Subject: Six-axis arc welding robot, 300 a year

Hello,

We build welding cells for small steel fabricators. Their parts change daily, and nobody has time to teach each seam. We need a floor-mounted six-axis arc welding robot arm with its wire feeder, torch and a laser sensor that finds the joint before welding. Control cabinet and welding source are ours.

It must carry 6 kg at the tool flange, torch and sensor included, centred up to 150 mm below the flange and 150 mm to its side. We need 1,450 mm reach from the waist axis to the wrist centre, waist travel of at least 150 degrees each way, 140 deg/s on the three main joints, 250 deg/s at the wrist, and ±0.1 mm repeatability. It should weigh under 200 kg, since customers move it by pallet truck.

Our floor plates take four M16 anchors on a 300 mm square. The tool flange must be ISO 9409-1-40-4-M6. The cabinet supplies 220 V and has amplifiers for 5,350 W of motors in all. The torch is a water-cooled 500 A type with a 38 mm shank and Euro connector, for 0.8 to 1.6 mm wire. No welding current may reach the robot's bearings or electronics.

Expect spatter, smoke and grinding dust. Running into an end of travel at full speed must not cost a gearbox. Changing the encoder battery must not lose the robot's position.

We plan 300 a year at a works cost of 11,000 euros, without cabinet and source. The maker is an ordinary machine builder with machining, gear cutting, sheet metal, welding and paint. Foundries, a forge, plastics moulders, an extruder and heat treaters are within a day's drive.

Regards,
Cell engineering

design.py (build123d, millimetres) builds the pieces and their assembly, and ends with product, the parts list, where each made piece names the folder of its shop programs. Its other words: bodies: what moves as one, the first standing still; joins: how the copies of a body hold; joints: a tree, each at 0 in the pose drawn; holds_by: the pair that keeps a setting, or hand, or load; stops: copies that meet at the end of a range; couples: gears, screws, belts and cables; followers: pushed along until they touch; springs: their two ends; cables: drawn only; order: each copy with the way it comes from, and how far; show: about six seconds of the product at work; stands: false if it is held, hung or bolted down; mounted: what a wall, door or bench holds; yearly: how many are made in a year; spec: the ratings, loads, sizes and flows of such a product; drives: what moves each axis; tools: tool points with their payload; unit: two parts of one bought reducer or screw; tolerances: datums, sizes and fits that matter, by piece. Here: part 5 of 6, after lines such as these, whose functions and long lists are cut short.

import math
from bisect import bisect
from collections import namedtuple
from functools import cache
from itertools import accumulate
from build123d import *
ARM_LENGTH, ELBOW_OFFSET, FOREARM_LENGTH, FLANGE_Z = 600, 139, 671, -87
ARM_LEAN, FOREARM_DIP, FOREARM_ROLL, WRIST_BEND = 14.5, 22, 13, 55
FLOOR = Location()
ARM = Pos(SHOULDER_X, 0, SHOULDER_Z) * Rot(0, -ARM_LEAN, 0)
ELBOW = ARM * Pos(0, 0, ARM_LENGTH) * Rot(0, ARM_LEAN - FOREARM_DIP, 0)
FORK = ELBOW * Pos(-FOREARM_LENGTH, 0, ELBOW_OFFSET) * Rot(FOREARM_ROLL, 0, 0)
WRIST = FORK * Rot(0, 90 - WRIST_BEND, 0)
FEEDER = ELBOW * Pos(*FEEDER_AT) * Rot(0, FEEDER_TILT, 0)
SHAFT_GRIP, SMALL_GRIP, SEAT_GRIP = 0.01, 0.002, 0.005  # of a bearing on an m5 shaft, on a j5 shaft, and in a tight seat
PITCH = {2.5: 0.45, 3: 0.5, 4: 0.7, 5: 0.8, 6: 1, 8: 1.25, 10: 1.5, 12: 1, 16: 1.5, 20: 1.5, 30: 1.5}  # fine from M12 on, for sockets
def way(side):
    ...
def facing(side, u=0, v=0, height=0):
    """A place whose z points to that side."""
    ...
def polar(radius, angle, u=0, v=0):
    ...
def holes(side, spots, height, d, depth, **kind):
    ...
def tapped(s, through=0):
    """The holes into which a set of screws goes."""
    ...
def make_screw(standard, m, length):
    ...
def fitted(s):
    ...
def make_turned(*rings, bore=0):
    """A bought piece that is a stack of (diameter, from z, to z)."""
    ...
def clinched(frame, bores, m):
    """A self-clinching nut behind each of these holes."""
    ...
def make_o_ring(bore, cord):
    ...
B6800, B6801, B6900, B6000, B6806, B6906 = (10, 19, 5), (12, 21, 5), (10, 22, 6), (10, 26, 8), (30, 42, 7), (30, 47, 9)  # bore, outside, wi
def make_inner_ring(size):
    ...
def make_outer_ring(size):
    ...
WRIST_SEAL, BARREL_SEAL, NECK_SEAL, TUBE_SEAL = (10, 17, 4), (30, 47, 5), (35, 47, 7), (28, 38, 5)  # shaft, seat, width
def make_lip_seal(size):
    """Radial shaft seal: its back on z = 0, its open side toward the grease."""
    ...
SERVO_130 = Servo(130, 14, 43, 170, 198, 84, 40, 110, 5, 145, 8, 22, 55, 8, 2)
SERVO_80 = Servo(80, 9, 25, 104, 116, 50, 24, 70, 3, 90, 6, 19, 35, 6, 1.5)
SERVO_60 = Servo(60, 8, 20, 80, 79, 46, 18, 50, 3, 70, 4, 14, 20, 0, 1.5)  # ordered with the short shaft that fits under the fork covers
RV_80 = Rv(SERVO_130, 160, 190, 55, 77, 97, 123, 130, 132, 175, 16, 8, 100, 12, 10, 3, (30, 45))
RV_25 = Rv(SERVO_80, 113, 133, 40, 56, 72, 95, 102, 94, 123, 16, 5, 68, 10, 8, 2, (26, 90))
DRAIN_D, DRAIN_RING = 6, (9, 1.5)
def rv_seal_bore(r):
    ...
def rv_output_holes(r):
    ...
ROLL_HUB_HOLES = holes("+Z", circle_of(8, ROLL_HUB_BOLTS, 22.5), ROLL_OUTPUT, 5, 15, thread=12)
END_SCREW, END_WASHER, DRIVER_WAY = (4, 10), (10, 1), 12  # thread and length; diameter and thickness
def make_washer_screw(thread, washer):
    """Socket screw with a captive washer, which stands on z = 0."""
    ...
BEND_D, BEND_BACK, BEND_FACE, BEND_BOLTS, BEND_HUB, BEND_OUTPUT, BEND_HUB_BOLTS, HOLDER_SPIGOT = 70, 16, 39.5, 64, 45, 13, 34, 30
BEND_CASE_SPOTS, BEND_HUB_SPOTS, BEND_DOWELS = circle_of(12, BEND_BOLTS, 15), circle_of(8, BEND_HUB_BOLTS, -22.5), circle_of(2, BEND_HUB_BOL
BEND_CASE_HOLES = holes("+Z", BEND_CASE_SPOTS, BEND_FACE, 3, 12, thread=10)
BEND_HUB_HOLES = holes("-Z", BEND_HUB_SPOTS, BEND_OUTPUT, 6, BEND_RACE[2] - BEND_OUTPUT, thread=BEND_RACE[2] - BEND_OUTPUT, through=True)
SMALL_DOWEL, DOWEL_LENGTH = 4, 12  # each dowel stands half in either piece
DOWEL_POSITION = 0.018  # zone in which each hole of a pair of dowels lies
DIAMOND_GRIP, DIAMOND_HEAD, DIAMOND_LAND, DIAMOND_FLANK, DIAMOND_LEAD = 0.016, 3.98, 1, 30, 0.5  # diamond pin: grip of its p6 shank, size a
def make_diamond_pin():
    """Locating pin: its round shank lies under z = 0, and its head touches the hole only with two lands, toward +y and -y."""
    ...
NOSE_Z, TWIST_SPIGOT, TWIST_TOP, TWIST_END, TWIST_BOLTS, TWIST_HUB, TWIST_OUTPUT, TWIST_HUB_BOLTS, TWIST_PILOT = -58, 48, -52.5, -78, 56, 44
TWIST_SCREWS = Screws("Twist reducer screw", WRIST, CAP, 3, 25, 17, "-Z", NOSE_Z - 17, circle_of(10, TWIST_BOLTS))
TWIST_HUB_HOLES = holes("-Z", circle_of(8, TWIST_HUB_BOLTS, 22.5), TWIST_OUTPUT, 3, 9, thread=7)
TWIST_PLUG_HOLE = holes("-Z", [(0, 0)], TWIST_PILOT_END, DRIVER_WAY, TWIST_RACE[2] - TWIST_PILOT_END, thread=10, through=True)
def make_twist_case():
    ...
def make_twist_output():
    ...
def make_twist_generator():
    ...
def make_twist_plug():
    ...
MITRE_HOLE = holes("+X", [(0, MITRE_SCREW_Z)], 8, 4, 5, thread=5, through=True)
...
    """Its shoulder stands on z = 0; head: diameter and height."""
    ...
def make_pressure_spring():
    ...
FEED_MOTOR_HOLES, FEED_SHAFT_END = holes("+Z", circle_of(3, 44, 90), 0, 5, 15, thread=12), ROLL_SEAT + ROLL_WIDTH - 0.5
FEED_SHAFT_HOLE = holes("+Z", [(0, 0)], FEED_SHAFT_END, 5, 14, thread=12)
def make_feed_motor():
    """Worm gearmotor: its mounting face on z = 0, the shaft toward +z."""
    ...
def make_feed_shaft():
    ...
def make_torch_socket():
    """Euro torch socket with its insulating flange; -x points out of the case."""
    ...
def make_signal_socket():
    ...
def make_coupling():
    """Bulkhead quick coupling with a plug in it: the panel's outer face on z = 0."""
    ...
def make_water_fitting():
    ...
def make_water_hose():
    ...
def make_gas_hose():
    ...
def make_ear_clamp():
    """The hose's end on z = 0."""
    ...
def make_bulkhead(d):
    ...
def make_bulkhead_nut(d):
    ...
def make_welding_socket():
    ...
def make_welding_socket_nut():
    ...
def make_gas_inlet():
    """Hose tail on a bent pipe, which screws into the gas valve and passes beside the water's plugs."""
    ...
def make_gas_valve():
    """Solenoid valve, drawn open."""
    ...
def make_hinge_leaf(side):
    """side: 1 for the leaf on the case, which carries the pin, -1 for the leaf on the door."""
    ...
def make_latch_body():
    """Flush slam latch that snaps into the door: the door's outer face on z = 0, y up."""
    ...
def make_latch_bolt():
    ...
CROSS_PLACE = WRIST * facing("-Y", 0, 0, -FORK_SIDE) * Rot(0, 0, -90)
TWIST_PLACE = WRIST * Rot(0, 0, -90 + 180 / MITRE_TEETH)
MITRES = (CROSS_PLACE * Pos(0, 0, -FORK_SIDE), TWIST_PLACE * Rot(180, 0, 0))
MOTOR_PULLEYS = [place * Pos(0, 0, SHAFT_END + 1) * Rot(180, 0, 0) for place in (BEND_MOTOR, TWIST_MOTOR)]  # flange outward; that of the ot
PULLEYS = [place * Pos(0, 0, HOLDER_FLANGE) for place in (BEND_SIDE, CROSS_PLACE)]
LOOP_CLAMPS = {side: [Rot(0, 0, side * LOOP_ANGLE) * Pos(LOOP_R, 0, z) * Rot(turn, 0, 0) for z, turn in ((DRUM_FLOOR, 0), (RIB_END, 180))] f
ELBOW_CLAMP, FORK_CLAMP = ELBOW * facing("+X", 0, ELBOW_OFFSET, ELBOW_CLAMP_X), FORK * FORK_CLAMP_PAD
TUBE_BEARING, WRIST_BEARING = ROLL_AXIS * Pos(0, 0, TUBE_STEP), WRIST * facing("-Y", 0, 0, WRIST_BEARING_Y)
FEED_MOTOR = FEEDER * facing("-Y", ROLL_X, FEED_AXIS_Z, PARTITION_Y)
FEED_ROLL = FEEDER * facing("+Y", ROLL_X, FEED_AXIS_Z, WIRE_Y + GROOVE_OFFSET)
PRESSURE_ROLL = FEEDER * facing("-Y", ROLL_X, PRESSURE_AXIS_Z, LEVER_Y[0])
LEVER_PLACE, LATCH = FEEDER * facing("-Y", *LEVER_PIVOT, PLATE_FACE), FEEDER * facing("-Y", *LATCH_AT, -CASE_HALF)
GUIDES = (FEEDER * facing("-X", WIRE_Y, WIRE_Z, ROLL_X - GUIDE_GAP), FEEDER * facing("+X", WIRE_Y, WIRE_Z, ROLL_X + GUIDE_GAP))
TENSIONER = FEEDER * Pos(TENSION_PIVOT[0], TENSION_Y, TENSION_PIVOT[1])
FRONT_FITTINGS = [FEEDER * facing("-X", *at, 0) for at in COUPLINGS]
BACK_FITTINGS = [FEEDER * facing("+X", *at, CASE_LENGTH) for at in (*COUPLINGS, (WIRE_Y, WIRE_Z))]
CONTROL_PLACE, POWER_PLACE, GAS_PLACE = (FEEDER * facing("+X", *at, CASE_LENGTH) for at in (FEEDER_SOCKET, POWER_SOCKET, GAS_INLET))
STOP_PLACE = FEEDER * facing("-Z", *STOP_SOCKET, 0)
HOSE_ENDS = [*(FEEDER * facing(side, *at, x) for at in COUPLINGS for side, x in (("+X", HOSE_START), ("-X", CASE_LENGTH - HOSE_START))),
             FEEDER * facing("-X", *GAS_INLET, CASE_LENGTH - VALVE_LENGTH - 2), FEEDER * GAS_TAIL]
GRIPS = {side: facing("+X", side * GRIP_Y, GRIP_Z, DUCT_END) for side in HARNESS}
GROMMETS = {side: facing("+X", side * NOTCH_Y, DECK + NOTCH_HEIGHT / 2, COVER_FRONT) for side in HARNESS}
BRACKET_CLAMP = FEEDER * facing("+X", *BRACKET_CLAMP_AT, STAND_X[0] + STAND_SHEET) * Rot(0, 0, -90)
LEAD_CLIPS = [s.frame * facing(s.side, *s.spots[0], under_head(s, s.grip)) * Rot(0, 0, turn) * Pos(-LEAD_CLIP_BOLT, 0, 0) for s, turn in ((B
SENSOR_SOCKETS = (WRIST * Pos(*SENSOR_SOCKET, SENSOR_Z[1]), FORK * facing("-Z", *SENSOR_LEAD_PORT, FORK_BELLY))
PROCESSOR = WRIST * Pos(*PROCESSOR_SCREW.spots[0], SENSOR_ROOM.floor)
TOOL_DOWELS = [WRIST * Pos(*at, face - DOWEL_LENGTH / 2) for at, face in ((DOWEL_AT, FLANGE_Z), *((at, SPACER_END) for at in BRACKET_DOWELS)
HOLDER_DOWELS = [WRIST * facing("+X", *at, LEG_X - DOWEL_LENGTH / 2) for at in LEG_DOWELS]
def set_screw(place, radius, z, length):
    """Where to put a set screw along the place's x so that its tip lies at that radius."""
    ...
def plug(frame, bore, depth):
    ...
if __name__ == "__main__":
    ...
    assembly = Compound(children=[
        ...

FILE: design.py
        *fitted(BEND_OUTPUT_SCREWS),  # Bend output screw
        WRIST * make_wrist_body(),  # Wrist body-1
        *[WRIST * facing("+Y", *at, BEND_OUTPUT) * make_diamond_pin() for at in BEND_DOWELS],  # Bend dowel
        WRIST_BEARING * make_inner_ring(B6906),  # Bearing 6906 inner-1
        WRIST_BEARING * make_outer_ring(B6906),  # Bearing 6906 outer-1
        WRIST * facing("+Y", 0, 0, -BARREL_HALF) * make_lip_seal(BARREL_SEAL),  # Barrel seal-1
        *[plug(WRIST, bore, 0) * make_screw("ISO4026", 6, 6) for bore in WRIST_PLUGS],  # Wrist plug
        CROSS_PLACE * make_cross_shaft(),  # Cross shaft-1
        *[place * make_mitre_gear() for place in MITRES],  # Mitre gear
        TWIST_PLACE * make_twist_shaft(),  # Twist shaft-1
        TWIST_PLACE * make_generator_sleeve(),  # Generator sleeve-1
        WRIST * Pos(0, 0, TWIST_TOP) * make_inner_ring(B6000),  # Bearing 6000 inner-1
        WRIST * Pos(0, 0, TWIST_TOP) * make_outer_ring(B6000),  # Bearing 6000 outer-1
        WRIST * Pos(0, 0, UPPER_BEARING_Z) * make_inner_ring(B6900),  # Bearing 6900 inner-1
        WRIST * Pos(0, 0, UPPER_BEARING_Z) * make_outer_ring(B6900),  # Bearing 6900 outer-1
        WRIST * make_twist_case(),  # Twist reducer case-1
        WRIST * make_twist_output(),  # Twist reducer output-1
        TWIST_PLACE * make_twist_generator(),  # Twist wave generator-1
        plug(WRIST, TWIST_PLUG_HOLE[0], 0) * make_twist_plug(),  # Twist plug-1
        *fitted(TWIST_SCREWS),  # Twist reducer screw
        WRIST * make_tool_flange(),  # Tool flange-1
        *fitted(FLANGE_SCREWS),  # Flange screw
        WRIST * make_tool_spacer(),  # Tool spacer-1
        *[place * make_turned((FLANGE_DOWEL, 0, DOWEL_LENGTH)) for place in TOOL_DOWELS],  # Tool dowel
        *[place * make_turned((SMALL_DOWEL, 0, DOWEL_LENGTH)) for place in HOLDER_DOWELS],  # Holder dowel
        WRIST * facing("-Z", *TORCH_DOWEL, HOLDER_Z[0]) * make_diamond_pin(),  # Torch dowel-1
        WRIST * make_torch_bracket(),  # Torch bracket-1
        *[WRIST * facing("-Z", *at, TOOL_SCREWS.head) * make_washer_screw(TOOL_SCREW, TOOL_WASHER) for at in TOOL_SCREWS.spots],  # Tool screw
        *fitted(BRACKET_SCREWS),  # Bracket screw
        WRIST * make_torch_holder(),  # Torch holder-1
        *fitted(LEG_SCREWS),  # Holder screw
        *fitted(CLAMP_SCREW),  # Torch clamp screw
        set_screw(WRIST * TORCH * Rot(0, 0, LOCK_ANGLE), TORCH_D / 2 - LOCK_POCKET, LOCK_Z, 10) * make_screw("ISO4026", 8, 10),  # Torch lock screw-1
        *fitted(NECK_SCREWS),  # Torch neck screw
        WRIST * TORCH * make_torch_body(),  # Torch body-1
        WRIST * TORCH * make_torch_neck(),  # Torch neck-1
        WRIST * TORCH_TIP * make_turned((19, *SLEEVE_Z), bore=TORCH_NECK_D),  # Torch sleeve-1
        WRIST * TORCH_TIP * make_torch_nozzle(),  # Gas nozzle-1
        WRIST * TORCH_TIP * make_contact_tip(),  # Contact tip-1
        WRIST * make_sensor_insulator(),  # Sensor insulator-1
        *[WRIST * facing("+X", *at, CLAMP_SCREW.head) * make_insulating_sleeve() for at in SENSOR_SCREWS.spots],  # Insulating sleeve
        *[WRIST * facing("+X", *at, HOLDER_BACK - (SENSOR_PLATE + SENSOR_DOWEL_LENGTH) / 2) * make_turned((SMALL_DOWEL + SHAFT_GRIP, 0, SENSOR_DOWEL_LENGTH)) for at in SENSOR_DOWELS],  # Sensor dowel
        WRIST * make_sensor_case(),  # Sensor case-1
        *fitted(SENSOR_SCREWS),  # Sensor screw
        WRIST * make_sensor_lid(),  # Sensor lid-1
        *fitted(SENSOR_LID_SCREWS),  # Sensor lid screw
        WRIST * make_sensor_shield(),  # Sensor shield-1
        *fitted(SHIELD_SCREWS),  # Shield screw
        *[WRIST * Pos(*at, SENSOR_BASE) * make_turned((WINDOW_D, 0, WINDOW_THICK)) for at in WINDOWS],  # Sensor window
        *[WRIST * Pos(*at, (SENSOR_BASE + WINDOW_THICK + WINDOW_FLOOR) / 2) * make_o_ring(*WINDOW_RING) for at in WINDOWS],  # Window seal
        WRIST * make_window_guard(),  # Window guard-1
        *fitted(WINDOW_SCREWS),  # Window guard screw
        WRIST * OPTICS[0] * make_optics_module(CAMERA_WIDTH, 24),  # Camera-1
        PROCESSOR * make_processor(),  # Vision processor-1
        WRIST * OPTICS[1] * make_optics_module(LASER_WIDTH, 18),  # Line laser-1
        *fitted(OPTICS_SCREWS),  # Optics screw
        *fitted(PROCESSOR_SCREW),  # Processor screw
        *[place * make_turned((12, -7, 0), (15, 0, 3), (11, 3, 9), bore=5.5) for place in SENSOR_SOCKETS],  # Sensor socket
        *[WRIST * Pos(*at, SENSOR_Z[1]) * make_air_fitting() for at in AIR_PORTS],  # Air fitting
        FEEDER * make_feeder_stand(),  # Feeder stand-1
        *[FEEDER * Pos(x, 0, 0) * make_stand_gusset() for x in GUSSET_X],  # Stand gusset
        FEEDER * make_harness_bracket(),  # Harness bracket-1
        *fitted(STAND_SCREWS),  # Stand screw
        *[FEEDER * Pos(0, y, 0) * make_insulating_rail() for y in RAIL_Y],  # Insulating rail
        *fitted(RAIL_LOWER_SCREWS),  # Rail lower screw
        *fitted(RAIL_UPPER_SCREWS[0]),  # Partition screw
        *fitted(RAIL_UPPER_SCREWS[1]),  # Rail upper screw
        FEEDER * make_feeder_shell(),  # Feeder shell-1
        FEEDER * make_feeder_front(),  # Feeder front-1
        FEEDER * make_feeder_back(),  # Feeder back-1
        FEEDER * make_feeder_partition(),  # Feeder partition-1
        *clinched(FEEDER, PARTITION_HOLES[len(ROOF_HOLES):], 4),  # Partition nut
        *clinched(FEEDER, DOOR_HOLES + ROOF_HOLES, 3),  # Hinge nut
        FEEDER * make_insulating_plate(),  # Insulating plate-1
        *fitted(INSULATOR_SCREWS),  # Insulating plate screw
        FEEDER * make_feeder_door(),  # Feeder door-1
        *[FEEDER * Pos(x, DOOR_EDGE, CASE_HEIGHT) * make_hinge_leaf(1) for x in HINGE_X],  # Case leaf
        *[FEEDER * Pos(x, DOOR_EDGE, CASE_HEIGHT) * make_hinge_leaf(-1) for x in HINGE_X],  # Door leaf
        *fitted(HINGE_SCREWS),  # Hinge screw
        LATCH * make_latch_body(),  # Latch body-1
        LATCH * make_latch_bolt(),  # Latch bolt-1
        *[FEEDER * Pos(*at, 0) * make_turned((20, -STAND_DROP, 0)) for at in FEET],  # Feeder foot
        FEEDER * make_torch_socket(),  # Torch socket-1
        *fitted(EURO_SCREWS),  # Torch socket screw
        FEEDER * make_signal_socket(),  # Signal socket-1
        *fitted(SIGNAL_SCREWS),  # Signal socket screw
        FRONT_FITTINGS[0] * make_coupling(),  # Return coupling-1
        FRONT_FITTINGS[1] * make_coupling(),  # Flow coupling-1
        *[place * make_water_fitting() for place in BACK_FITTINGS[:2]],  # Bulkhead fitting
        BACK_FITTINGS[2] * make_bulkhead(12),  # Wire inlet-1
        STOP_PLACE * make_bulkhead(12),  # Stop socket-1
        *[place * make_bulkhead_nut(12) for place in (*FRONT_FITTINGS, *BACK_FITTINGS, STOP_PLACE)],  # Bulkhead nut
        CONTROL_PLACE * make_bulkhead(16),  # Feeder socket-1
        CONTROL_PLACE * make_bulkhead_nut(16),  # Socket nut-1
        POWER_PLACE * make_welding_socket(),  # Welding socket-1
        POWER_PLACE * make_welding_socket_nut(),  # Welding socket nut-1
        GAS_PLACE * make_gas_inlet(),  # Gas inlet-1
        GAS_PLACE * make_gas_valve(),  # Gas valve-1
        FEEDER * make_gas_hose(),  # Gas hose-1
        *[FEEDER * facing("+X", *at, 0) * make_water_hose() for at in COUPLINGS],  # Water hose

        *[place * make_ear_clamp() for place in HOSE_ENDS],  # Ear clamp
        FEED_MOTOR * make_feed_motor(),  # Feed motor-1
        FEED_MOTOR * make_feed_shaft(),  # Feed motor shaft-1
        *fitted(FEED_MOTOR_SCREWS),  # Feed motor screw
        FEEDER * make_drive_plate(),  # Drive plate-1
        plug(FEEDER, STEM_SCREW, 0) * make_screw("ISO4026", 6, 6),  # Stem screw-1
        FEED_ROLL * make_feed_roll(),  # Feed roll-1
        FEED_MOTOR * Pos(0, 0, ROLL_SEAT + ROLL_WIDTH) * make_turned((5, -10, 0), (20, 0, 4)),  # Feed roll screw-1
        *[place * make_wire_guide() for place in GUIDES],  # Wire guide
        FEEDER * make_pressure_lever(),  # Pressure lever-1
        LEVER_PLACE * make_shoulder_screw(6, PIVOT_THREAD, 8, 12, (13, 5.5)),  # Lever pivot-1
        PRESSURE_ROLL * make_turned((6, -10, 0), (14, 0, 1), (10, 1, 10), (14, 10, 12)),  # Pressure roll stud-1
        PRESSURE_ROLL * make_turned((ROLL_D, 1.05, 9.95), bore=10.04),  # Pressure roll-1
        TENSIONER * make_eye_bolt(),  # Tension bolt-1
        FEEDER * facing("-Y", *TENSION_PIVOT, TENSION_PAD) * make_shoulder_screw(4, 8, EYE_BOLT[0], 8, (9, 4)),  # Tension pivot-1
        FEEDER * facing("-Y", *TENSION_STOP, PLATE_BACK - 0.5) * make_turned((4, 0, 16)),  # Tension stop-1
        TENSIONER * make_pressure_cup(),  # Pressure cup-1
        TENSIONER * Pos(0, 0, SPRING_FOOT) * make_pressure_spring(),  # Pressure spring-1
        TENSIONER * Pos(0, 0, SPRING_FOOT + SPRING_LENGTH) * make_turned((10, 0, 6.5), (20, 6.5, 11.5), bore=EYE_BOLT[0]),  # Tension nut-1
    ])

# ================================================================ product
GOLD, BLACK, GREY, RED, DARK = "#c8975a paint", "#232326 paint", "#b4b0a8 paint", "#a3161f paint", "#2b2c2e paint"
IRON, CAST_ALUMINIUM, ALUMINIUM, SHEET, PLATE, SHAFT_STEEL, GEAR_STEEL = "ductile iron", "aluminium A356", "aluminium 6061-T6", "steel DC01", "mild steel S235", "steel C45", "case-hardening steel 16MnCr5"
PIN_STEEL = "structural steel S355"
# Screws and plugs go in with thread locker, which also seals those that end in grease; those of the wire drive's hand parts, the torch and the window guard go in dry.
# The reducers' screws are class 12.9, or 10.9 if countersunk. The elbow housing, the fork and the wrist body, which take them, are solution treated and aged (T6).
SCREW_SETS = [BOX_SCREWS, LID_SCREWS, SOCKET_SCREWS, BOARD_SCREWS, BATTERY_SCREWS, EARTH_SCREW, LEAD_SHELF_SCREWS, HATCH_SCREWS, WAIST_OUTPUT_SCREWS, WAIST_CASE_SCREWS, WAIST_MOTOR_SCREWS, COVER_SCREWS, SHOULDER_CASE_SCREWS,
              SHOULDER_MOTOR_SCREWS, SHOULDER_HUB.screws, ELBOW_HUB.screws, SHOULDER_HUB.cap_screws, ELBOW_HUB.cap_screws, CLIP_SCREWS, ELBOW_CASE_SCREWS, ELBOW_MOTOR_SCREWS, HOOD_SCREWS, HOOD_SIDE_SCREW, HOOD_TOP_SCREW,
              CHIN_SCREWS, ROLL_MOTOR_SCREWS, GEAR_PLATE_SCREWS, ROLL_CASE_SCREWS, ROLL_OUTPUT_SCREWS, *FORK_COVER_SCREWS, OUTLET_SCREWS, NAME_PLATE_SCREWS, *PLATE_SCREWS, *WRIST_MOTOR_SCREWS,
              BEND_HOLDER_SCREWS, TWIST_HOLDER_SCREWS, BEND_OUTPUT_SCREWS, TWIST_SCREWS, FLANGE_SCREWS, TOOL_SCREWS, LEG_SCREWS, CLAMP_SCREW, SENSOR_SCREWS, SENSOR_LID_SCREWS, SHIELD_SCREWS, OPTICS_SCREWS,
              STAND_SCREWS, RAIL_LOWER_SCREWS, *RAIL_UPPER_SCREWS, HINGE_SCREWS, EURO_SCREWS, SIGNAL_SCREWS, INSULATOR_SCREWS, FEED_MOTOR_SCREWS, BOX_TOP_SCREW, TAIL_SCREWS, STAND_CLIP_SCREWS, HARNESS_SCREWS,
              BELLY_CLIP_SCREW, BRACKET_CLIP_SCREW, BRACKET_SCREWS, NECK_SCREWS, WINDOW_SCREWS, PROCESSOR_SCREW, FLOOR_CLAMP_SCREWS, RIB_CLAMP_SCREWS, ELBOW_CLAMP_SCREWS, FORK_CLAMP_SCREWS, BEND_CASE_SCREWS]
PAINTED_SCREWS = [SHOULDER_CASE_SCREWS, ELBOW_CASE_SCREWS, OUTLET_SCREWS, NAME_PLATE_SCREWS, COVER_SCREWS, TAIL_SCREWS]
BRIGHT_SCREWS = [EARTH_SCREW, LEAD_SHELF_SCREWS, EURO_SCREWS, SIGNAL_SCREWS, STAND_SCREWS, RAIL_LOWER_SCREWS, NECK_SCREWS]
# Every grease and drain plug is set with thread sealant, which also locks it.
PLUG_FINISH = {"Grease plug": GOLD, "Neck plug": GOLD, "Elbow plug": GOLD, "Drum plug": BLACK, "Wrist plug": GREY}


def threads(bores):
    return [{"male": False, "d": b.d, "pitch": PITCH[b.d], "from": b.at, "to": b.at + b.way * b.thread} for b in bores if b.thread]


def stud(d, start, end, male=True):
    return [{"male": male, "d": d, "pitch": PITCH[d], "from": [0, 0, start], "to": [0, 0, end]}]


def positioned(bores, side):
    """The drawing's tolerance on the dowel holes that are reamed from that side."""
    return {"features": [{"at": b.at + b.way * b.depth / 2, "d": b.d, "position": DOWEL_POSITION} for b in bores if b.ream and b.way == -way(side)]}


def made(name, material, finish, bores=(), **more):
    return {name: {"folder": name.lower().replace(" ", "_"), "material": material, "finish": finish, **({"threads": threads(bores)} if threads(bores) else {}), **more}}


def bought(sold_as, material, finish, *parts):
    """The parts of one unit, each (name, grams) or (name, grams, threads)."""
    return {name: {"bought": sold_as, "material": material, "finish": finish, "grams": grams, **({"threads": more[0]} if more else {})} for name, grams, *more in parts}


def servo(s, watts, rpm, grams):
    end = holes("+Z", [(0, 0)], s.shaft_length, 6, 20, thread=17) if s.key else []
    parts = [(f"Servo {s.frame} {part}", g, *([threads(end)] if end and part == "rotor" else [])) for part, g in zip(("stator", "rotor", "brake", "encoder"), grams)]
    return bought(f"AC servo motor, {s.frame} frame, 220 V {watts} W {rpm}, with shaft seal, 24 V brake and absolute encoder", "steel", "#1c1c1e paint", *parts)


def named(name, *numbers):
    return [f"{name}-{n}" for n in numbers or (1,)]


def each(*names):
    """The first copy of each piece, or the copy that is named."""
    return [n if "-" in n else f"{n}-1" for n in names]


def motor(frame, n):
    return [f"Servo {frame} {part}-{n}" for part in ("stator", "brake", "encoder")]


def heads(*sets):
    first = lambda s: sum(len(t.spots) for t in SCREW_SETS[:SCREW_SETS.index(s)] if t.name == s.name)
    return [f"{s.name}-{first(s) + k + 1}" for s in sets for k in range(len(s.spots))]


def point(frame, *xyz):
    return (frame * Pos(*xyz)).position


def heading(frame, direction):
    return point(frame, way(direction) if isinstance(direction, str) else Vector(direction).normalized()) - frame.position


def put(copies, frame=None, side="+Z", travel=0):
    return {"put": each(copies) if isinstance(copies, str) and copies[0] != "@" else [copies] if isinstance(copies, str) else copies, **({"from": heading(frame, side), "travel": travel} if frame is not None else {})}


def steer(copies, frame, *moves):
    """moves: (side, length), from its place outward."""
    return {**put(copies), "path": [heading(frame, side) * length for side, length in moves]}


def screw_in(s, travel=60):
    return put(heads(s), s.frame, s.side, s.length + travel)


def group(name, frame, side, travel, *its_steps):
    """Built on the bench, then fitted as one."""
    return [{"group": name, "steps": list(its_steps)}, put(f"@{name}", frame, side, travel)]


def hinge(name, on, moves, frame, at, axis, span=None, **more):
    return {"name": name, "type": "hinge", "on": on, "moves": moves, "at": point(frame, *at), "axis": heading(frame, axis), **({"range": span} if span else {}), **more}


def stretched(copies):
    """O-rings are stretched on, and belts slipped over the pulleys' open ends"""
    return {"put": copies, "in_place": "opened"}


def rv_drive(name, drive, size, n, drain, case_screws):
    return [*group(f"{name} reducer", drive, "+Z", 160, put(named(f"RV {size} case", n) + named(f"RV {size} carrier", n)), put(named(f"RV {size} end cap", n) + named("Drain seal", drain), drive, "+Z", 20),
                   stretched(named(f"RV {size} seal", n))), screw_in(case_screws)]


def rv_motor(name, drive, frame, size, n, screw, screws):
    return [*group(f"{name} motor", drive, "-Z", 300, put(motor(frame, n) + named(f"Servo {frame} rotor", n)), put(named(f"RV {size} input gear", n), drive, "+Z", 70), put(named("Input gear screw", screw), drive, "+Z", 80),
                   stretched(named(f"Servo {frame} seal", n))), screw_in(screws, 260)]


def input_shaft(name, holder, side, n):
    inboard, outboard = (put(named(f"Bearing {size} inner", n) + named(f"Bearing {size} outer", n), side, "+Z", 40) for size in (6801, 6800))
    return [put(name), inboard, put(holder, side, "+Z", 40), put(named("Wrist seal", n), side, "+Z", 30), outboard, put(named("Pulley", n), side, "+Z", 20),
            put(named("Pulley set screw", n), PULLEYS[n - 1], "+X", 25)]


def wrist_motor(name, place, n):
    return [*group(f"{name} motor", place, "+Z", 130, put(motor(60, n + 1) + named("Servo 60 rotor", n + 1)), put(named("Motor plate", n), place, "+Z", 25), screw_in(WRIST_MOTOR_SCREWS[n - 1], 90),
                   put(named("Motor pulley", n), place, "+Z", 25), put(named("Motor pulley screw", n), MOTOR_PULLEYS[n - 1], "+X", 25)),
            screw_in(PLATE_SCREWS[n - 1]), stretched(named(f"{name.capitalize()} belt"))]


def clamped_hose(hose, k):
    """The clamps are slipped on; then the hose is bent and pushed onto its two tails"""
    return [{"group": hose.lower(), "steps": [put(hose), *(put(named("Ear clamp", n + 1), HOSE_ENDS[n], "-Z", 12) for n in (k, k + 1))]}, {"put": [f"@{hose.lower()}"], "in_place": "threaded"}]


def run(body, frame, *stations, shift=(0, 0, 0)):
    """Stations of a cable, each (x, y, z, direction) in that frame."""
    return [[body, point(frame, Vector(xyz) + Vector(shift)), heading(frame, direction)] for *xyz, direction in stations]


def abreast(body, frame, u, v, *stations):
    """One lead of a bundle, u across and v up from its middle. Each station is (x, y, z, direction, way of u)."""
    lead = []
    for *xyz, direction, across in stations:
        along = heading(FLOOR, direction)
        up = heading(FLOOR, across).cross(along).normalized()
        lead += run(body, frame, (*xyz, direction), shift=along.cross(up) * u + up * v)
    return lead


def cable(d, *runs, finish="black rubber", **more):
    return {"d": d, "finish": finish, **more, "through": [station for part in runs for station in part]}


def rolling_loop(side, u=0, v=0):
    """From the clamp on the drum's floor along the channel, and back in a rolling bend to the clamp under the deck."""
    r, low, high = LOOP_R + u, DRUM_FLOOR + LOOP_AXIS + v, RIB_END - LOOP_AXIS - v
    bend = LOOP_APEX - math.degrees((high - low + 2 * v) / 2 / LOOP_R)
    along = lambda angle, z, sense: (*polar(r, side * angle), z, (*polar(sense, side * (angle + 90)), 0))
    return (run("base", LOOP_CLAMPS[side][0], (u, side * LOOP_HALF, LOOP_AXIS + v, (0, side, 0)))
            + run("base", FLOOR, along(95, low, 1), along(bend, low, 1), (*polar(r, side * (LOOP_APEX - math.degrees(v / LOOP_R))), (low + high) / 2, "+Z"))
            + run("turret", FLOOR, along(bend, high, -1), along(95, high, -1)) + run("turret", LOOP_CLAMPS[side][1], (u, -side * LOOP_HALF, LOOP_AXIS + v, (0, side, 0))))


def waist_loop(side, n):
    """From a socket through its grip and the duct to the rolling loop, then up through the deck and out of a grommet in the cover."""
    socket, _, u, v = HARNESS[side][n]
    lane = 4 * u / 3
    crossing, y = SOCKET_SPOTS[socket][0] * side < 0, math.copysign(34, SOCKET_SPOTS[socket][0])
    return (run("base", FLOOR, (BOX_BACK - 12, y - side * lane * (1 if crossing else -1) / 2 + side * 4 * crossing, SOCKET_SPOTS[socket][1] + (10 if socket or v > 0 else -10), (-1, side * crossing * 1.6, 0)))
            + run("base", GRIPS[side], (-side * u, v, 7, "-Z"), (-side * u, v, -5, "-Z")) + run("base", LOOP_CLAMPS[side][0], (u, -side * LOOP_HALF, LOOP_AXIS + v, (0, side, 0)))
            + rolling_loop(side, u, v) + run("turret", LOOP_CLAMPS[side][1], (u, side * LOOP_HALF, LOOP_AXIS + v, (0, side, 0)))
            + abreast("turret", FLOOR, u, side * v, (107, side * 62, 178, (0.6, -0.9 * side, -0.7), (1.1, 0.6 * side, -0.1)), (129, side * 9, 214, (-0.2, 0.1 * side, 1), (1.1, 0, 0.2)),
                      (109, side * 55, 246, (0, side, -0.2), (0.9, 0.4 * side, 0.9)))
            + run("turret", GROMMETS[side], (side * u, v, 6, "-Z"), (side * u, v, -2, "-Z")))


def arm_trunk(n):
    """On from the turret in a loop round the shoulder and through the lower arm; in a free loop, which stands out along the elbow's axis and twists with it, to the clamp
    on the stand; and from there through the gap between arm and housing to the grommet."""
    lane, clip = TRUNK_LANES[n], ARM_FAR + CLIP_AXIS
    return (waist_loop(1, n) + abreast("turret", FLOOR, *TRUNKS[n][2:], (10, 120, 266, (-1, 0.7, 0.7), "+Y"), (-50, 200, 350, (-0.5, 0.3, 1), "+X"))
            + run("arm", ARM, (20, 205, 0, (-0.4, -0.1, 1)), (0, clip, 100, "+Z"), (0, clip, 124, "+Z"), (-2, 156, 178, (0, -0.55, 1)), (-2, 130, 260, "+Z"), (-2, 130, 340, "+Z"), (-2, 156, 422, (0, 0.55, 1)),
                  (0, clip, 478, "+Z"), (0, clip, 502, "+Z"), (0, 250, ARM_LENGTH, (0, 1, 0.1)), shift=(lane, 0, 0))
            + abreast("elbow", ELBOW, lane, 0, (-43, 312, 59, (-0.6, 0, 0.8), (0.8, 1, 0.6)))
            + run("elbow", BRACKET_CLAMP, (-lane, 80, CLIP_AXIS, "-Y"), (-lane, -8, CLIP_AXIS, "-Y"))
            + run("elbow", ELBOW, (-42, 111, 112, (1, 0, -0.15)), (0, 111, 99, (1, 0, -0.3)), (TRUNK_PORT.u, SIDE_OUTER, TRUNK_PORT.v, "-Y"), (TRUNK_PORT.u, SIDE_INNER - 2, TRUNK_PORT.v, "-Y"), shift=(0, 0, lane)))


def elbow_lead(n, dx, dz, *stations):
    """A branch of a trunk, from where this enters the elbow."""
    return run("elbow", ELBOW, (TRUNK_PORT.u + dx, SIDE_INNER - 2, TRUNK_PORT.v + TRUNK_LANES[n] + dz, "-Y"), *stations)


def socket_mouth(socket, end):
    return HARNESS_SOCKET_AT[0], SIDE_INNER - SOCKET_AXES[socket], HARNESS_SOCKET_AT[1] + end * (SOCKET_HALF - 3), "+Z"

def wrist_lead(socket, k, *stations):
    """From the elbow's socket round to the rear clamp; free through the guard tube and under the wrist's motors to the front clamp; and back along the floor to its plug."""
    d, (u, v) = WRIST_LEADS[k]
    return cable(d, abreast("elbow", ELBOW, u, v, (*socket_mouth(socket, 1), (1, -0.5, 0)), (50, 43, 164, (1, -0.1, -0.3), (0, -0.6, -0.8)), (71, 21, 148, (0, -1, -0.5), (-0.9, 0.2, -0.4))),
                 run("elbow", ELBOW_CLAMP, (u, v, LEAD_CLAMP_THICK, "-Z"), (u, v, 0, "-Z")),
                 abreast("fork", FORK, u, v, (FORK_END - GUARD_Z[1] - 2, 0, 0, "-X", "+Y"), (273, -13, -21, (-0.7, -0.6, -1), (-0.4, 0.8, -0.3)), (231, -26, -42, "-X", "+Y"), (148, -30, -42, "-X", "+Y")),
                 run("fork", FORK_CLAMP, *((u, end * LEAD_CLAMP_THICK / 2, FORK_CLAMP_AXIS + v, "+Y") for end in (-1, 1))),
                 abreast("fork", FORK, u, v, (123, 28, -42, "+X", "-Y")), run("fork", FORK, *stations), sold_as=TORSION_CABLE)


def stop_lead():
    """From the feeder's floor down the stand, between it and the arm, to where it joins the signal trunk."""
    return (run("elbow", STOP_PLACE, (0, 0, 12, "+Z")) + run("elbow", FEEDER, (64, STAND_FACE + STAND_SHEET + 4, -80, (0.3, 0, -1)), (76, STAND_FACE + STAND_SHEET + 4, -140, (0.5, 0, -1)))
            + run("elbow", ELBOW, (TRUNK_PORT.u - 5, SIDE_OUTER + 12, TRUNK_PORT.v + TRUNK_LANES[1], "+X")))


def sensor_lead():
    """Outside the wrist: from the fork's socket through both clips to the sensor. The loop between the clips is 650 long; the longest way round the wrist,
    at full bend and with a whole turn about the spacer, is 600."""
    return (run("fork", SENSOR_SOCKETS[1], (0, 0, 8, "+Z"), (-17, 0, 25, "-X")) + run("fork", LEAD_CLIPS[0], (0, -5, LEAD_CLIP_AXIS, "+Y"), (0, 5, LEAD_CLIP_AXIS, "+Y"))
            + run("fork", FORK, (72, 56, -76, (0, 1, -0.3)), (140, 144, -120, (0.6, 0.7, -0.6)), (126, 196, -184, (-1, 0.1, -0.5))) + run("wrist", WRIST, (96, 128, -52, (-0.9, -0.8, 0.3)))
            + run("flange", WRIST, (-22, 62, -66, (-1, -0.6, -0.1))) + run("flange", LEAD_CLIPS[1], (0, 5, LEAD_CLIP_AXIS, "-Y"), (0, -5, LEAD_CLIP_AXIS, "-Y"))
            + run("flange", WRIST, (-92, 28, -172, (-1, 0.2, -0.5)), (TORCH_X, 31, -182, "-X"), (OPTICS_X, 0, -188, "-Y")) + run("flange", SENSOR_SOCKETS[0], (0, 0, 8, "-Z")))


def feeder_lead(at, *stations):
    return run("elbow", FEEDER, (CASE_LENGTH - 20, *at, "-X"), *stations)


HOSES = {"Water hose-1": each("Return coupling", "Bulkhead fitting"), "Water hose-2": each("Flow coupling", "Bulkhead fitting-2"), "Gas hose-1": each("Gas valve", "Torch socket")}
EAR_CLAMPS = named("Ear clamp", *range(1, 2 * len(HOSES) + 1))
ELBOW_FIXED = [*HOSES, *EAR_CLAMPS, *each("RV 25 case", "RV 25 seal", "Servo 80 seal", "Guard bush", "Insulating plate", "Wire inlet", "Feeder socket", "Socket nut", "Welding socket", "Welding socket nut",
                     "Elbow housing", "Neck plug", "Elbow cover", "Chin plate", "Gear plate", "Bearing 6806 outer", "Roll reducer case", "Feeder stand", "Feeder shell", "Feeder front", "Feeder back",
                     "Feeder partition", "Torch socket", "Signal socket", "Return coupling", "Flow coupling", "Gas inlet", "Gas valve", "Feed motor", "Drive plate", "Lever pivot", "Tension pivot", "Tension stop",
                     "Heavy stop pin-2", "Elbow buffer", "Harness clamp-3", "Harness bracket", "Elbow grommet", "Harness socket", "Servo 60 seal", "Neck seal", "Tube seal", "Lead clamp", "Stop socket", "Stem screw"),
               *motor(80, 1), *motor(60, 1), *(c for name in ("Gear case plug", "Chin cap", "Gear plate dowel", "Stand gusset", "Insulating rail", "Case leaf", "Elbow plug", "Bulkhead fitting", "Wire guide", "Elbow clamp spacer") for c in named(name, 1, 2)),
               *named("Feeder foot", 1, 2, 3, 4), *named("Partition nut", 1, 2, 3, 4), *named("Hinge nut", 5, 6, 7, 8), *named("Bulkhead nut", 1, 2, 3, 4, 5, 6), *heads(HINGE_SCREWS)[1::2],
               *heads(ELBOW_CASE_SCREWS, ELBOW_MOTOR_SCREWS, HOOD_SCREWS, HOOD_SIDE_SCREW, HOOD_TOP_SCREW, CHIN_SCREWS, ROLL_MOTOR_SCREWS, GEAR_PLATE_SCREWS, ROLL_CASE_SCREWS, STAND_SCREWS, RAIL_LOWER_SCREWS, *RAIL_UPPER_SCREWS,
                      EURO_SCREWS, SIGNAL_SCREWS, INSULATOR_SCREWS, FEED_MOTOR_SCREWS, STAND_CLIP_SCREWS, HARNESS_SCREWS, ELBOW_CLAMP_SCREWS)]
FRONT_NUTS, HOOD_NUTS, LID_NUTS = named("Box nut", 1, 2, 3), named("Box nut", 4, 5, 6), named("Box nut", *range(7, 7 + len(BOX_LID_HOLES)))
DOOR_NUTS, ROOF_NUTS, WALL_NUTS = named("Hinge nut", 1, 2, 3, 4), named("Hinge nut", 5, 6, 7, 8), named("Partition nut", 1, 2, 3, 4)
STOP_PINS = each("Stop pin", "Heavy stop pin", "Heavy stop pin-2")
TORCH_PARTS = each("Torch body", "Torch neck", "Torch sleeve", "Gas nozzle", "Contact tip")
RV_80_RATIO, RV_25_RATIO, ROLL_RATIO, BEND_RATIO, TWIST_RATIO = 101, 126, 50, 80, 50
RANGES = {"waist": [-170, 170], "shoulder": [ARM_LEAN - 135, ARM_LEAN + 80], "elbow": [FOREARM_DIP - ARM_LEAN - 81, FOREARM_DIP - ARM_LEAN + 155]}
CHAIN_CABLE, TORSION_CABLE = "high-flex chain cable", "torsion robot cable, +-360 degrees a metre"
SPATTER_SLEEVE = "spatter-proof sleeve of silicone-coated aramid"  # thin, and not drawn
TORCH_NAME = "robot MIG torch 500 A, water-cooled, with shock sensor"

product = {
    "name": "Six-axis arc welding robot with wire feeder and laser seam sensor",
    "yearly": 300,
    "pieces": {
        **made("Base", IRON, BLACK, BASE_HOLES), **made("Turret", IRON, GOLD, TURRET_HOLES), **made("Lower arm", IRON, GOLD, HUB_HOLES + CLIP_HOLES + ARM_SMALL_HOLES),
        **made("Stop pin", PIN_STEEL, "blackened steel"), **made("Heavy stop pin", PIN_STEEL, "blackened steel"),
        **made("Turret cover", CAST_ALUMINIUM, GOLD, TURRET_COVER_HOLES), **made("Elbow housing", CAST_ALUMINIUM, GOLD, ELBOW_HOLES), **made("Elbow cover", CAST_ALUMINIUM, GOLD, HOOD_HOLES),
        **made("Fork", CAST_ALUMINIUM, GOLD, FORK_HOLES + CHEEK_HOLES), **made("Fork cover", CAST_ALUMINIUM, GOLD), **made("Wrist body", CAST_ALUMINIUM, GREY, WRIST_HOLES),
        **made("Box hood", SHEET, BLACK), **made("Box front", SHEET, BLACK), **made("Box lid", SHEET, BLACK), **made("Service hatch", SHEET, BLACK), **made("Lead shelf", SHEET, "zinc steel"),
        **made("Battery board", "FR4", "green"), **made("Shoulder cap", SHEET, GOLD), **made("Elbow cap", SHEET, GOLD), **made("Chin plate", PLATE, GOLD, CHIN_PLATE_HOLES),
        **made("Gear plate", ALUMINIUM, "aluminium", GEAR_PLATE_HOLES + GEAR_BACK_HOLES), **made("Roll pinion", GEAR_STEEL, "steel", PINION_HOLES), **made("Roll wheel", GEAR_STEEL, "steel"),
        **made("Roll tube", SHAFT_STEEL, "blackened steel", TUBE_HOLES), **made("Guard tube", "aluminium 6063-T6", "aluminium"),
        **made("Guard flange", SHAFT_STEEL, "blackened steel", GUARD_FLANGE_HOLES), **made("Guard bush", "acetal (POM)", "black plastic"),
        **made("Outlet plate", SHEET, GOLD), **made("Name plate", SHEET, GOLD), **made("Motor plate", PLATE, "zinc steel", MOTOR_PLATE_HOLES),
        **made("Pulley", ALUMINIUM, "aluminium", SHAFT_PULLEY.holes), **made("Motor pulley", ALUMINIUM, "aluminium", MOTOR_PULLEY.holes),
        **made("Bend holder", SHAFT_STEEL, "blackened steel"), **made("Bearing holder", SHAFT_STEEL, "blackened steel"),
        **made("Bend shaft", SHAFT_STEEL, "steel", BEND_SHAFT_HOLES), **made("Cross shaft", SHAFT_STEEL, "steel"), **made("Twist shaft", SHAFT_STEEL, "steel", TWIST_SHAFT_HOLES),
        **made("Generator sleeve", SHAFT_STEEL, "steel"),
        **made("Tool flange", SHAFT_STEEL, "nickel", FLANGE_HOLES), **made("Tool spacer", "phenolic laminate", GREY, SPACER_HOLES),
        **made("Torch bracket", ALUMINIUM, GREY, BRACKET_HOLES), **made("Torch holder", ALUMINIUM, GREY, TORCH_HOLDER_HOLES), **made("Sensor insulator", "phenolic laminate", "#1c1c1e plastic"),
        **made("Sensor case", ALUMINIUM, RED, SENSOR_CASE_HOLES), **made("Sensor lid", ALUMINIUM, RED, SENSOR_LID_HOLES), **made("Sensor shield", ALUMINIUM, RED), **made("Window guard", SHEET, "blackened steel"),
        **made("Feeder stand", PLATE, GREY), **made("Stand gusset", PLATE, GREY), **made("Harness bracket", PLATE, GREY, HARNESS_BRACKET_HOLES),
        **made("Insulating rail", "phenolic laminate", "#1c1c1e plastic", RAIL_HOLES), **made("Insulating plate", "phenolic laminate", "#1c1c1e plastic"),
        **made("Feeder shell", SHEET, DARK), **made("Feeder front", SHEET, DARK), **made("Feeder back", SHEET, DARK), **made("Feeder partition", SHEET, DARK),
        **made("Feeder door", SHEET, GOLD), **made("Drive plate", ALUMINIUM, "aluminium", DRIVE_PLATE_HOLES), **made("Pressure lever", ALUMINIUM, "aluminium", LEVER_HOLES),
        **made("Feed roll", GEAR_STEEL, "steel"), **made("Wire guide", "brass C360", "brass"), **made("Pressure cup", "brass C360", "brass"), **made("Pressure spring", "spring steel", "steel"),
        **servo(SERVO_130, 2000, "2000 rpm (3000 at most)", (7600, 2500, 1200, 200)), **servo(SERVO_80, 750, "3000 rpm (5000 at most)", (2300, 700, 500, 100)),
        **servo(SERVO_60, 200, "3000 rpm (5000 at most)", (930, 220, 150, 50)),
        **bought(f"cycloidal reducer RV 80, {RV_80_RATIO}:1, 784 N m, with main bearings and lip seal", "steel", GOLD, ("RV 80 case", 3000), ("RV 80 carrier", 6200, threads(rv_output_holes(RV_80))), ("RV 80 input gear", 400)),
        **bought(f"cycloidal reducer RV 25, {RV_25_RATIO}:1, 245 N m, with main bearings and lip seal", "steel", GOLD, ("RV 25 case", 1300), ("RV 25 carrier", 2500, threads(rv_output_holes(RV_25))), ("RV 25 input gear", 220)),
        **bought(f"strain wave reducer size 20, {ROLL_RATIO}:1, hollow shaft, with crossed roller bearing", "steel", "steel", ("Roll reducer case", 700), ("Roll reducer output", 560, threads(ROLL_HUB_HOLES)), ("Roll wave generator", 220)),
        **bought(f"strain wave reducer size 20, {BEND_RATIO}:1, flat, with crossed roller bearing", "steel", "steel", ("Bend reducer case", 400, threads(BEND_CASE_HOLES)), ("Bend reducer output", 140, threads(BEND_HUB_HOLES)), ("Bend wave generator", 100)),
        **bought(f"diamond locating pin {SMALL_DOWEL} p6 x {DOWEL_LENGTH}, head {DIAMOND_HEAD}, hardened and ground", "steel", "steel", ("Bend dowel", 1), ("Torch dowel", 1)),
        **bought(f"strain wave reducer size 17, {TWIST_RATIO}:1, flat, with crossed roller bearing", "steel", GREY, ("Twist reducer case", 240), ("Twist reducer output", 170, threads(TWIST_HUB_HOLES + TWIST_PLUG_HOLE)), ("Twist wave generator", 70)),
        **bought("ball bearing 6806-2RS, 30 x 42 x 7", "steel", "steel", ("Bearing 6806 inner", 9), ("Bearing 6806 outer", 17)),
        **bought("ball bearing 6906-2RS, 30 x 47 x 9", "steel", "steel", ("Bearing 6906 inner", 16), ("Bearing 6906 outer", 33)),
        **bought("mitre gear, module 1, 20 teeth, bore 8, hardened", "steel", "blackened steel", ("Mitre gear", 18, threads(MITRE_HOLE))),
        **bought("toothed belt HTD 350-5M-6", "rubber", "black rubber", ("Bend belt", 8)), **bought("toothed belt HTD 550-5M-6", "rubber", "black rubber", ("Twist belt", 13)),
        **bought("parallel key 6 x 4 x 12", "steel", "steel", ("Wheel key", 2)),
        **bought("heavy-duty bulkhead socket 16B, keyed, modular: 6 poles 690 V 40 A, 20 poles 500 V 16 A, and earth", "aluminium", "grey paint", ("Base socket", 210)),
        **bought("heavy-duty bulkhead socket 16B, keyed, 72 poles, 250 V 10 A", "aluminium", "grey paint", ("Encoder socket", 210)),
        **bought("two mated crimp connectors on a foot, keyed: 12 poles 600 V 15 A, and 20 poles 50 V 3 A", "PA6", "black plastic", ("Harness socket", 60)),
        **bought("socket screw M4 x 10 with captive washer 10", "steel", "blackened steel", ("Generator screw", 2, stud(END_SCREW[0], 0, END_WASHER[1] - END_SCREW[1]))),
        **bought("socket screw M6 x 16 with captive washer 12", "steel", "blackened steel", ("Tool screw", 7, stud(TOOL_SCREWS.m, 0, -TOOL_SCREWS.length))),
        **bought("screw plug M12 x 1, with hexagon socket", "steel", "blackened steel", ("Twist plug", 6, stud(DRIVER_WAY, 0, -8))),
        **bought("radial shaft seal 35 x 47 x 7", "rubber FKM", "black rubber", ("Neck seal", 9)), **bought("radial shaft seal 10 x 17 x 4", "rubber FKM", "black rubber", ("Wrist seal", 1)),
        **bought("radial shaft seal 28 x 38 x 5", "rubber FKM", "black rubber", ("Tube seal", 4)), **bought("radial shaft seal 30 x 47 x 5", "rubber FKM", "black rubber", ("Barrel seal", 7)),
        **bought("lubrication extension M10 to M8, 94 long", "steel", BLACK, ("Drain pipe", 75, stud(PIPE_THREAD[0], 0, -PIPE_THREAD[1]) + stud(8, PIPE_LENGTH, PIPE_LENGTH - 11, False))),
        **bought("split clamp for four cables, with chain bracket", "PA6", "black plastic", ("Motor lead clamp", 19)), **bought("split clamp for three cables, with chain bracket", "PA6", "black plastic", ("Trunk clamp", 19)),
        **bought("oblong edge grommet 88 x 42", "rubber", "black rubber", ("Edge guard", 16)), **bought("split strain relief frame for five cables", "PA6", "black plastic", ("Lead clamp", 11)),
        **bought(f"hexagon standoff M3 x {LEAD_SPACER}, male and female", "steel", "zinc steel", ("Elbow clamp spacer", 13, stud(ELBOW_CLAMP_SCREWS.m, 0, -SPACER_STUD) + threads(SPACER_HOLE))),
        **bought("split strain relief block for five cables, with M3 inserts", "PA6", "black plastic", ("Fork clamp", 6, threads(FORK_CLAMP_HOLES))),
        **bought("flanged insulating sleeve for M5, 7 x 36.5", "phenolic laminate", "#1c1c1e plastic", ("Insulating sleeve", 1)), **bought("zirconia dowel 4 m6 x 14", "ceramic", "white plastic", ("Sensor dowel", 1)),
        **bought("lithium battery pack 3.6 V 7.2 Ah, not rechargeable, with protection and plug", "steel", "blue plastic", ("Battery", 62)),
        **bought("snap-in clip for a pack of 51 x 44", "PA6", "black plastic", ("Pack clip", 14, threads(BATTERY_HOLES))),
        **bought("split cable grommet 46 x 36, for four cables", "rubber", "black rubber", ("Motor lead grip", 20)), **bought("split cable grommet 46 x 36, for three cables", "rubber", "black rubber", ("Trunk grip", 20)),
        **bought("split cable grommet 34 x 26, for four cables", "rubber", "black rubber", ("Motor lead grommet", 8)), **bought("split cable grommet 34 x 26, for three cables", "rubber", "black rubber", ("Trunk grommet", 8)),
        **bought("split cable grommet 34, for three cables", "rubber", "black rubber", ("Elbow grommet", 14)), **bought("P-clip 5", "PA6", "black plastic", ("Lead clip", 1)),
        **bought("end cap seal 38 x 7", "rubber NBR", "black rubber", ("RV 80 end cap", 14)), **bought("end cap seal 35 x 7", "rubber NBR", "black rubber", ("RV 25 end cap", 12)),
        **bought("ring terminal M5", "copper", "tin", ("Earth lug", 0.4)),
        **bought("polyurethane buffer sleeve 30 x 20, bore 14, 90 Shore A, for a deformable stop pin", "TPU", "#c8975a plastic", ("Stop buffer", 14)),
        **bought("polyurethane buffer sleeve 60 x 30, bore 20, 90 Shore A, 10 mm stroke, for a deformable stop pin", "TPU", "#c8975a plastic", ("Shoulder buffer", 92)),
        **bought("polyurethane buffer sleeve 45 x 30, bore 20, 90 Shore A, for a deformable stop pin", "TPU", "#c8975a plastic", ("Elbow buffer", 47)),
        **bought("blanking screw M4 x 4 with flat head 28", "PA6", GOLD, ("Chin cap", 3, stud(CHIN_CAP_M, 0, -CHIN_CAP_M))),

        **bought("fabric hose 6 x 10, EPDM, 10 bar", "rubber EPDM", "black rubber", ("Water hose", 18), ("Gas hose", 20)), **bought("ear clamp 10.5", "stainless steel 304", "steel", ("Ear clamp", 1)),
        **bought("split clamp for cables of 10, 8 and 10", "PA6", "black plastic", ("Harness clamp", 10)),
        **bought("closing plug 60", "rubber", GOLD, ("Fork cap", 25)), **bought("blanking cap 16", "rubber", GOLD, ("Outlet cap", 5)), **bought("blanking plug 10", "rubber", "black rubber", ("Outlet plug", 1)),
        **bought(TORCH_NAME, "brass", "#b9b6b0 paint", ("Torch body", 850, threads(NECK_HOLES))),
        **bought(TORCH_NAME, "copper", "#1c1c1e plastic", ("Torch neck", 260)),
        **bought(TORCH_NAME, "copper", "copper", ("Torch sleeve", 20), ("Contact tip", 30)),
        **bought(TORCH_NAME, "copper", "nickel", ("Gas nozzle", 55)),
        **bought("protective window 24 x 2", "glass", "clear", ("Sensor window", 2)),
        **bought("camera module with band-pass filter, 5 V 2 W", "aluminium", "black paint", ("Camera", 70, threads(MODULE_HOLES))),
        **bought("vision processor module, 24 V 6 W", "aluminium", "black paint", ("Vision processor", 80, threads(PROCESSOR_HOLE))),
        **bought("line laser module 660 nm with scanning mirror, 5 V 2 W", "aluminium", "black paint", ("Line laser", 50, threads(MODULE_HOLES))),
        **bought("panel socket M12 x 1, keyed", "brass", "nickel", ("Sensor socket", 12, stud(12, 0, -7))), **bought("push-in fitting M5 for tube 6", "brass", "nickel", ("Air fitting", 4, stud(5, 0, -4))),
        **bought("lift-proof butt hinge 50 x 36", "zinc", "black paint", ("Case leaf", 24), ("Door leaf", 20)),
        **bought("flush slam latch, sprung, snap-in", "PA6", GOLD, ("Latch body", 10)), **bought("flush slam latch, sprung, snap-in", "PA6", "#4a2c18 plastic", ("Latch bolt", 5)),
        **bought("self-adhesive rubber foot 20 x 14", "rubber", "black rubber", ("Feeder foot", 5)),
        **bought("Euro torch socket 500 A", "brass", "#1c1c1e plastic", ("Torch socket", 260, threads(tapped(EURO_SCREWS, 6)))),
        **bought("flange socket, 6 poles, keyed", "PA6", "#1c1c1e plastic", ("Signal socket", 25, threads(tapped(SIGNAL_SCREWS, 6)))),
        **bought("water quick coupling, red", "brass", "#c0181e plastic", ("Return coupling", 45, stud(12, 0, -12))),
        **bought("water quick coupling", "brass", "brass", ("Flow coupling", 45, stud(12, 0, -12))),
        **bought("bulkhead fitting M12 x 1", "brass", "brass", ("Bulkhead fitting", 22, stud(12, 0, -12))), **bought("thin nut M12 x 1", "brass", "brass", ("Bulkhead nut", 4, stud(12, -CASE_SHEET, -CASE_SHEET - 4, False))),
        **bought("insulating wire inlet M12 x 1", "PA6", "#1c1c1e plastic", ("Wire inlet", 4, stud(12, 0, -12))),
        **bought("insulated welding panel plug 95 mm2, 500 A, M30 x 1.5, with two keys", "PA6", "#1c1c1e plastic", ("Welding socket", 140, stud(POWER_D, -CASE_SHEET, -12))),
        **bought("locknut M30 x 1.5, 41 across flats", "brass", "nickel", ("Welding socket nut", 50, stud(POWER_D, -CASE_SHEET, -CASE_SHEET - POWER_NUT[1], False))),
        **bought("insulated panel socket M12 x 1, 4 poles", "PA6", "#1c1c1e plastic", ("Stop socket", 8, stud(12, 0, -12))),
        **bought("insulated panel socket M16 x 1.5", "PA6", "#1c1c1e plastic", ("Feeder socket", 30, stud(16, 0, -12))), **bought("thin nut M16 x 1.5", "brass", "brass", ("Socket nut", 6, stud(16, -CASE_SHEET, -CASE_SHEET - 4, False))),
        **bought("gas hose tail, bent, M12 x 1", "brass", "nickel", ("Gas inlet", 50, stud(12, 0, -12))), **bought("gas solenoid valve 24 V 7 W", "brass", "brass", ("Gas valve", 160, stud(12, -CASE_SHEET, -14, False))),
        **bought("DC motor 24 V 80 W with worm gear and encoder, 200 rpm", "aluminium", "black paint", ("Feed motor", 1650, threads(FEED_MOTOR_HOLES)), ("Feed motor shaft", 150, threads(FEED_SHAFT_HOLE))),
        **bought("knurled thumb screw DIN 653 M5 x 10", "steel", "zinc steel", ("Feed roll screw", 11, stud(5, 0, -10))), **bought("eye bolt DIN 444 M5 x 75", "steel", "zinc steel", ("Tension bolt", 14, stud(5, EYE_BOLT[1], EYE_BOLT[1] - 22))),
        **bought("track roller 30 on stud M6", "steel", "steel", ("Pressure roll stud", 11, stud(6, 0, -10)), ("Pressure roll", 42)),
        **bought("shoulder screw ISO 7379 8 x 12, M6", "steel", "blackened steel", ("Lever pivot", 12, stud(6, 0, -PIVOT_THREAD))),
        **bought("shoulder screw 5 x 8, M4", "steel", "blackened steel", ("Tension pivot", 4, stud(4, 0, -8))),
        **{s.name: {"bought": f"{s.standard} M{s.m}x{s.length}", "finish": GOLD if s in PAINTED_SCREWS else "zinc steel" if s in BRIGHT_SCREWS else "blackened steel"} for s in SCREW_SETS if s != TOOL_SCREWS},
        **{name: {"bought": size, **({"finish": PLUG_FINISH[name]} if name in PLUG_FINISH else {})} for name, size in {
            "Input gear screw": "ISO4762 M6x30", "Grease plug": "ISO4026 M8x8", "Neck plug": "ISO4026 M6x6", "Tube set screw": "ISO4026 M6x8", "Gear set screw": "ISO4026 M4x5", "Pulley set screw": "ISO4026 M3x8",
            "Elbow plug": "ISO4026 M6x6", "Motor pulley screw": "ISO4026 M3x5", "Box nut": "CLINCH M4", "Partition nut": "CLINCH M4", "Hinge nut": "CLINCH M3", "Hood nut": "CLINCH M4",
            "Drum plug": "ISO4026 M8x8", "Gear case plug": "ISO4026 M6x6", "Wrist plug": "ISO4026 M6x6", "Window seal": "ORING {}x{}".format(*WINDOW_RING),
            **{f"Servo {s.frame} seal": f"ORING {s.spigot}x{s.cord}" for s in (SERVO_130, SERVO_80, SERVO_60)},
            "Drain plug": "ISO4026 M8x8", "Drain seal": "ORING {}x{}".format(*DRAIN_RING), "Stem screw": "ISO4026 M6x6",
            "Torch lock screw": "ISO4026 M8x10", "Tension nut": "DIN466 M5", "Board standoff": "STANDOFF M3x10", "Gear plate dowel": "ISO2338 5x16", "Tension stop": "ISO2338 4x16",
            "Tool dowel": f"ISO2338 {FLANGE_DOWEL}x{DOWEL_LENGTH}", "Holder dowel": f"ISO2338 {SMALL_DOWEL}x{DOWEL_LENGTH}",
            **{f"Bearing {size} {ring}": f"BEARING {size}" for size in (6800, 6801, 6900, 6000) for ring in ("inner", "outer")},  # all with rubber seals and wide play, 2RS C3
            "RV 80 seal": f"ORING {rv_seal_bore(RV_80):g}x{RV_80.cord}", "RV 25 seal": f"ORING {rv_seal_bore(RV_25):g}x{RV_25.cord}"}.items()}},
    "bodies": {
        "base": each("Base"),
        "turret": [*each("Turret", "Turret cover", "Motor lead grommet", "Trunk grommet", "Heavy stop pin", "Shoulder buffer", "Edge guard", "Motor lead clamp-2", "Trunk clamp-2"),
                   *(c for name in ("RV 80 case", "RV 80 seal", "Servo 130 seal") for c in named(name, 1, 2)), *named("Grease plug", 1, 2, 3, 4), *motor(130, 1), *motor(130, 2),
                   *heads(WAIST_CASE_SCREWS, WAIST_MOTOR_SCREWS, COVER_SCREWS, TAIL_SCREWS, SHOULDER_CASE_SCREWS, SHOULDER_MOTOR_SCREWS, RIB_CLAMP_SCREWS)],
        "waist rotor": each("Servo 130 rotor", "RV 80 input gear", "Input gear screw"),
        "shoulder rotor": each("Servo 130 rotor-2", "RV 80 input gear-2", "Input gear screw-2"),
        "arm": [*each("Lower arm", "RV 80 carrier-2", "RV 80 end cap-2", "RV 25 carrier", "RV 25 end cap", "Shoulder cap", "Elbow cap"), *named("Harness clamp", 1, 2), *named("Drain plug", 2, 3), *named("Drain seal", 2, 3),
                *heads(SHOULDER_HUB.screws, ELBOW_HUB.screws, SHOULDER_HUB.cap_screws, ELBOW_HUB.cap_screws, CLIP_SCREWS)],
        "elbow": ELBOW_FIXED,
        "elbow rotor": each("Servo 80 rotor", "RV 25 input gear", "Input gear screw-3"),
        "roll rotor": each("Servo 60 rotor", "Roll pinion", "Gear set screw"),
        "roll input": each("Roll tube", "Roll wheel", "Wheel key", "Tube set screw", "Roll wave generator", "Bearing 6806 inner"),
        "fork": [*each("Fork", "Roll reducer output", "Guard tube", "Guard flange", "Fork cap", "Sensor socket-2", "Lead clip", "Outlet plate", "Outlet cap", "Name plate", "Bend belt", "Twist belt", "Bend reducer case",
                       "Bearing 6906 inner", "Bend holder", "Bearing holder", "Fork clamp"), *motor(60, 2), *motor(60, 3),
                 *(c for name in ("Fork cover", "Outlet plug", "Motor plate", "Wrist seal", "Bearing 6800 outer", "Bearing 6801 outer") for c in named(name, 1, 2)),
                 *heads(ROLL_OUTPUT_SCREWS, *FORK_COVER_SCREWS, OUTLET_SCREWS, NAME_PLATE_SCREWS, *PLATE_SCREWS, *WRIST_MOTOR_SCREWS, BEND_HOLDER_SCREWS, TWIST_HOLDER_SCREWS, BELLY_CLIP_SCREW, BEND_CASE_SCREWS, FORK_CLAMP_SCREWS)],
        "bend rotor": each("Servo 60 rotor-2", "Motor pulley", "Motor pulley screw"),
        "bend input": each("Bend shaft", "Pulley", "Pulley set screw", "Bearing 6800 inner", "Bearing 6801 inner", "Bend wave generator", "Generator screw"),
        "twist rotor": each("Servo 60 rotor-3", "Motor pulley-2", "Motor pulley screw-2"),
        "cross shaft": each("Cross shaft", "Pulley-2", "Pulley set screw-2", "Bearing 6800 inner-2", "Bearing 6801 inner-2", "Mitre gear", "Gear set screw-2"),
        "wrist": [*each("Wrist body", "Wrist plug", "Wrist plug-2", "Bend dowel", "Bend dowel-2", "Bend reducer output", "Bearing 6906 outer", "Barrel seal", "Bearing 6000 outer", "Bearing 6900 outer", "Twist reducer case"), *heads(BEND_OUTPUT_SCREWS, TWIST_SCREWS)],
        "twist input": each("Twist shaft", "Mitre gear-2", "Gear set screw-3", "Bearing 6000 inner", "Bearing 6900 inner", "Generator sleeve", "Twist wave generator", "Generator screw-2"),
        "flange": [*each("Twist reducer output", "Twist plug", "Tool flange", "Tool spacer", "Torch bracket", "Torch holder", "Torch lock screw", "Lead clip-2", "Sensor case", "Sensor lid", "Sensor shield", "Window guard",
                         "Sensor socket", "Camera", "Vision processor", "Line laser", "Sensor insulator"), *TORCH_PARTS, *named("Tool dowel", 1, 2, 3), *named("Holder dowel", 1, 2), *named("Torch dowel"),
                   *(c for name in ("Sensor window", "Window seal", "Air fitting", "Insulating sleeve", "Sensor dowel") for c in named(name, 1, 2)),
                   *heads(FLANGE_SCREWS, TOOL_SCREWS, BRACKET_SCREWS, BRACKET_CLIP_SCREW, LEG_SCREWS, CLAMP_SCREW, NECK_SCREWS, SENSOR_SCREWS, SENSOR_LID_SCREWS, SHIELD_SCREWS, WINDOW_SCREWS, OPTICS_SCREWS, PROCESSOR_SCREW)],
        "feed roll": each("Feed motor shaft", "Feed roll", "Feed roll screw"),
        "pressure lever": each("Pressure lever", "Pressure roll stud"),
        "pressure roll": each("Pressure roll"),
        "tensioner": each("Tension bolt", "Pressure spring", "Tension nut"),
        "pressure cup": each("Pressure cup"),
        "door": [*each("Feeder door", "Latch body"), *named("Door leaf", 1, 2), *DOOR_NUTS, *heads(HINGE_SCREWS)[::2]],
        "latch": each("Latch bolt")},
    "joins": [
        *[[nut, f"{sheet}-1", "press"] for sheet, nuts in (("Box front", FRONT_NUTS), ("Box hood", HOOD_NUTS + each("Hood nut")), ("Box lid", LID_NUTS), ("Service hatch", named("Board standoff", 1, 2, 3, 4)),
                                                           ("Feeder door", DOOR_NUTS), ("Feeder partition", ROOF_NUTS + WALL_NUTS)) for nut in nuts],  # self-clinching
        ["Box hood-1", "Box front-1", "weld"],  # MIG stitches
        ["Battery-1", "Pack clip-1", "snap"], ["Guard bush-1", "Gear plate-1", "press"],
        *[[buffer, pin, "press"] for buffer, pin in zip(each("Stop buffer", "Shoulder buffer", "Elbow buffer"), STOP_PINS)], ["Edge guard-1", "Turret-1", "press"],
        *[[hose, fitting, "clamp"] for hose, fittings in HOSES.items() for fitting in fittings],
        *[[f"Ear clamp-{2 * k + n}", hose, "crimp"] for k, hose in enumerate(HOSES) for n in (1, 2)],
        *[[grip, "Box front-1", "press"] for grip in each("Motor lead grip", "Trunk grip")], *[[grommet, "Turret cover-1", "clamp"] for grommet in each("Motor lead grommet", "Trunk grommet")],
        *[[f"RV {size} end cap-{n}", f"RV {size} carrier-{n}", "press"] for size, n in ((80, 1), (80, 2), (25, 1))], ["Elbow grommet-1", "Elbow housing-1", "press"],
        ["Neck seal-1", "Elbow housing-1", "press"], ["Tube seal-1", "Gear plate-1", "press"], ["Barrel seal-1", "Wrist body-1", "press"], ["Wrist seal-1", "Bend holder-1", "press"], ["Wrist seal-2", "Bearing holder-1", "press"],
        *[[f"Gear plate dowel-{n}", "Elbow housing-1", "press"] for n in (1, 2)], ["Tension stop-1", "Drive plate-1", "press"],
        ["Tool dowel-1", "Tool spacer-1", "press"], *[[f"Tool dowel-{n}", "Torch bracket-1", "press"] for n in (2, 3)], *[[f"Holder dowel-{n}", "Torch holder-1", "press"] for n in (1, 2)], ["Torch dowel-1", "Torch holder-1", "press"],
        *[[f"Sensor dowel-{n}", "Torch holder-1", "press"] for n in (1, 2)], *[[f"Bend dowel-{n}", "Wrist body-1", "press"] for n in (1, 2)],
        ["Bearing 6806 inner-1", "Roll tube-1", "press"], ["Bearing 6906 outer-1", "Wrist body-1", "press"],
        *[[f"Bearing {size} inner-{n}", name, "press"] for size in (6800, 6801) for n, name in enumerate(each("Bend shaft", "Cross shaft"), 1)],
        *[[f"Bearing {size} inner-1", "Twist shaft-1", "press"] for size in (6000, 6900)],
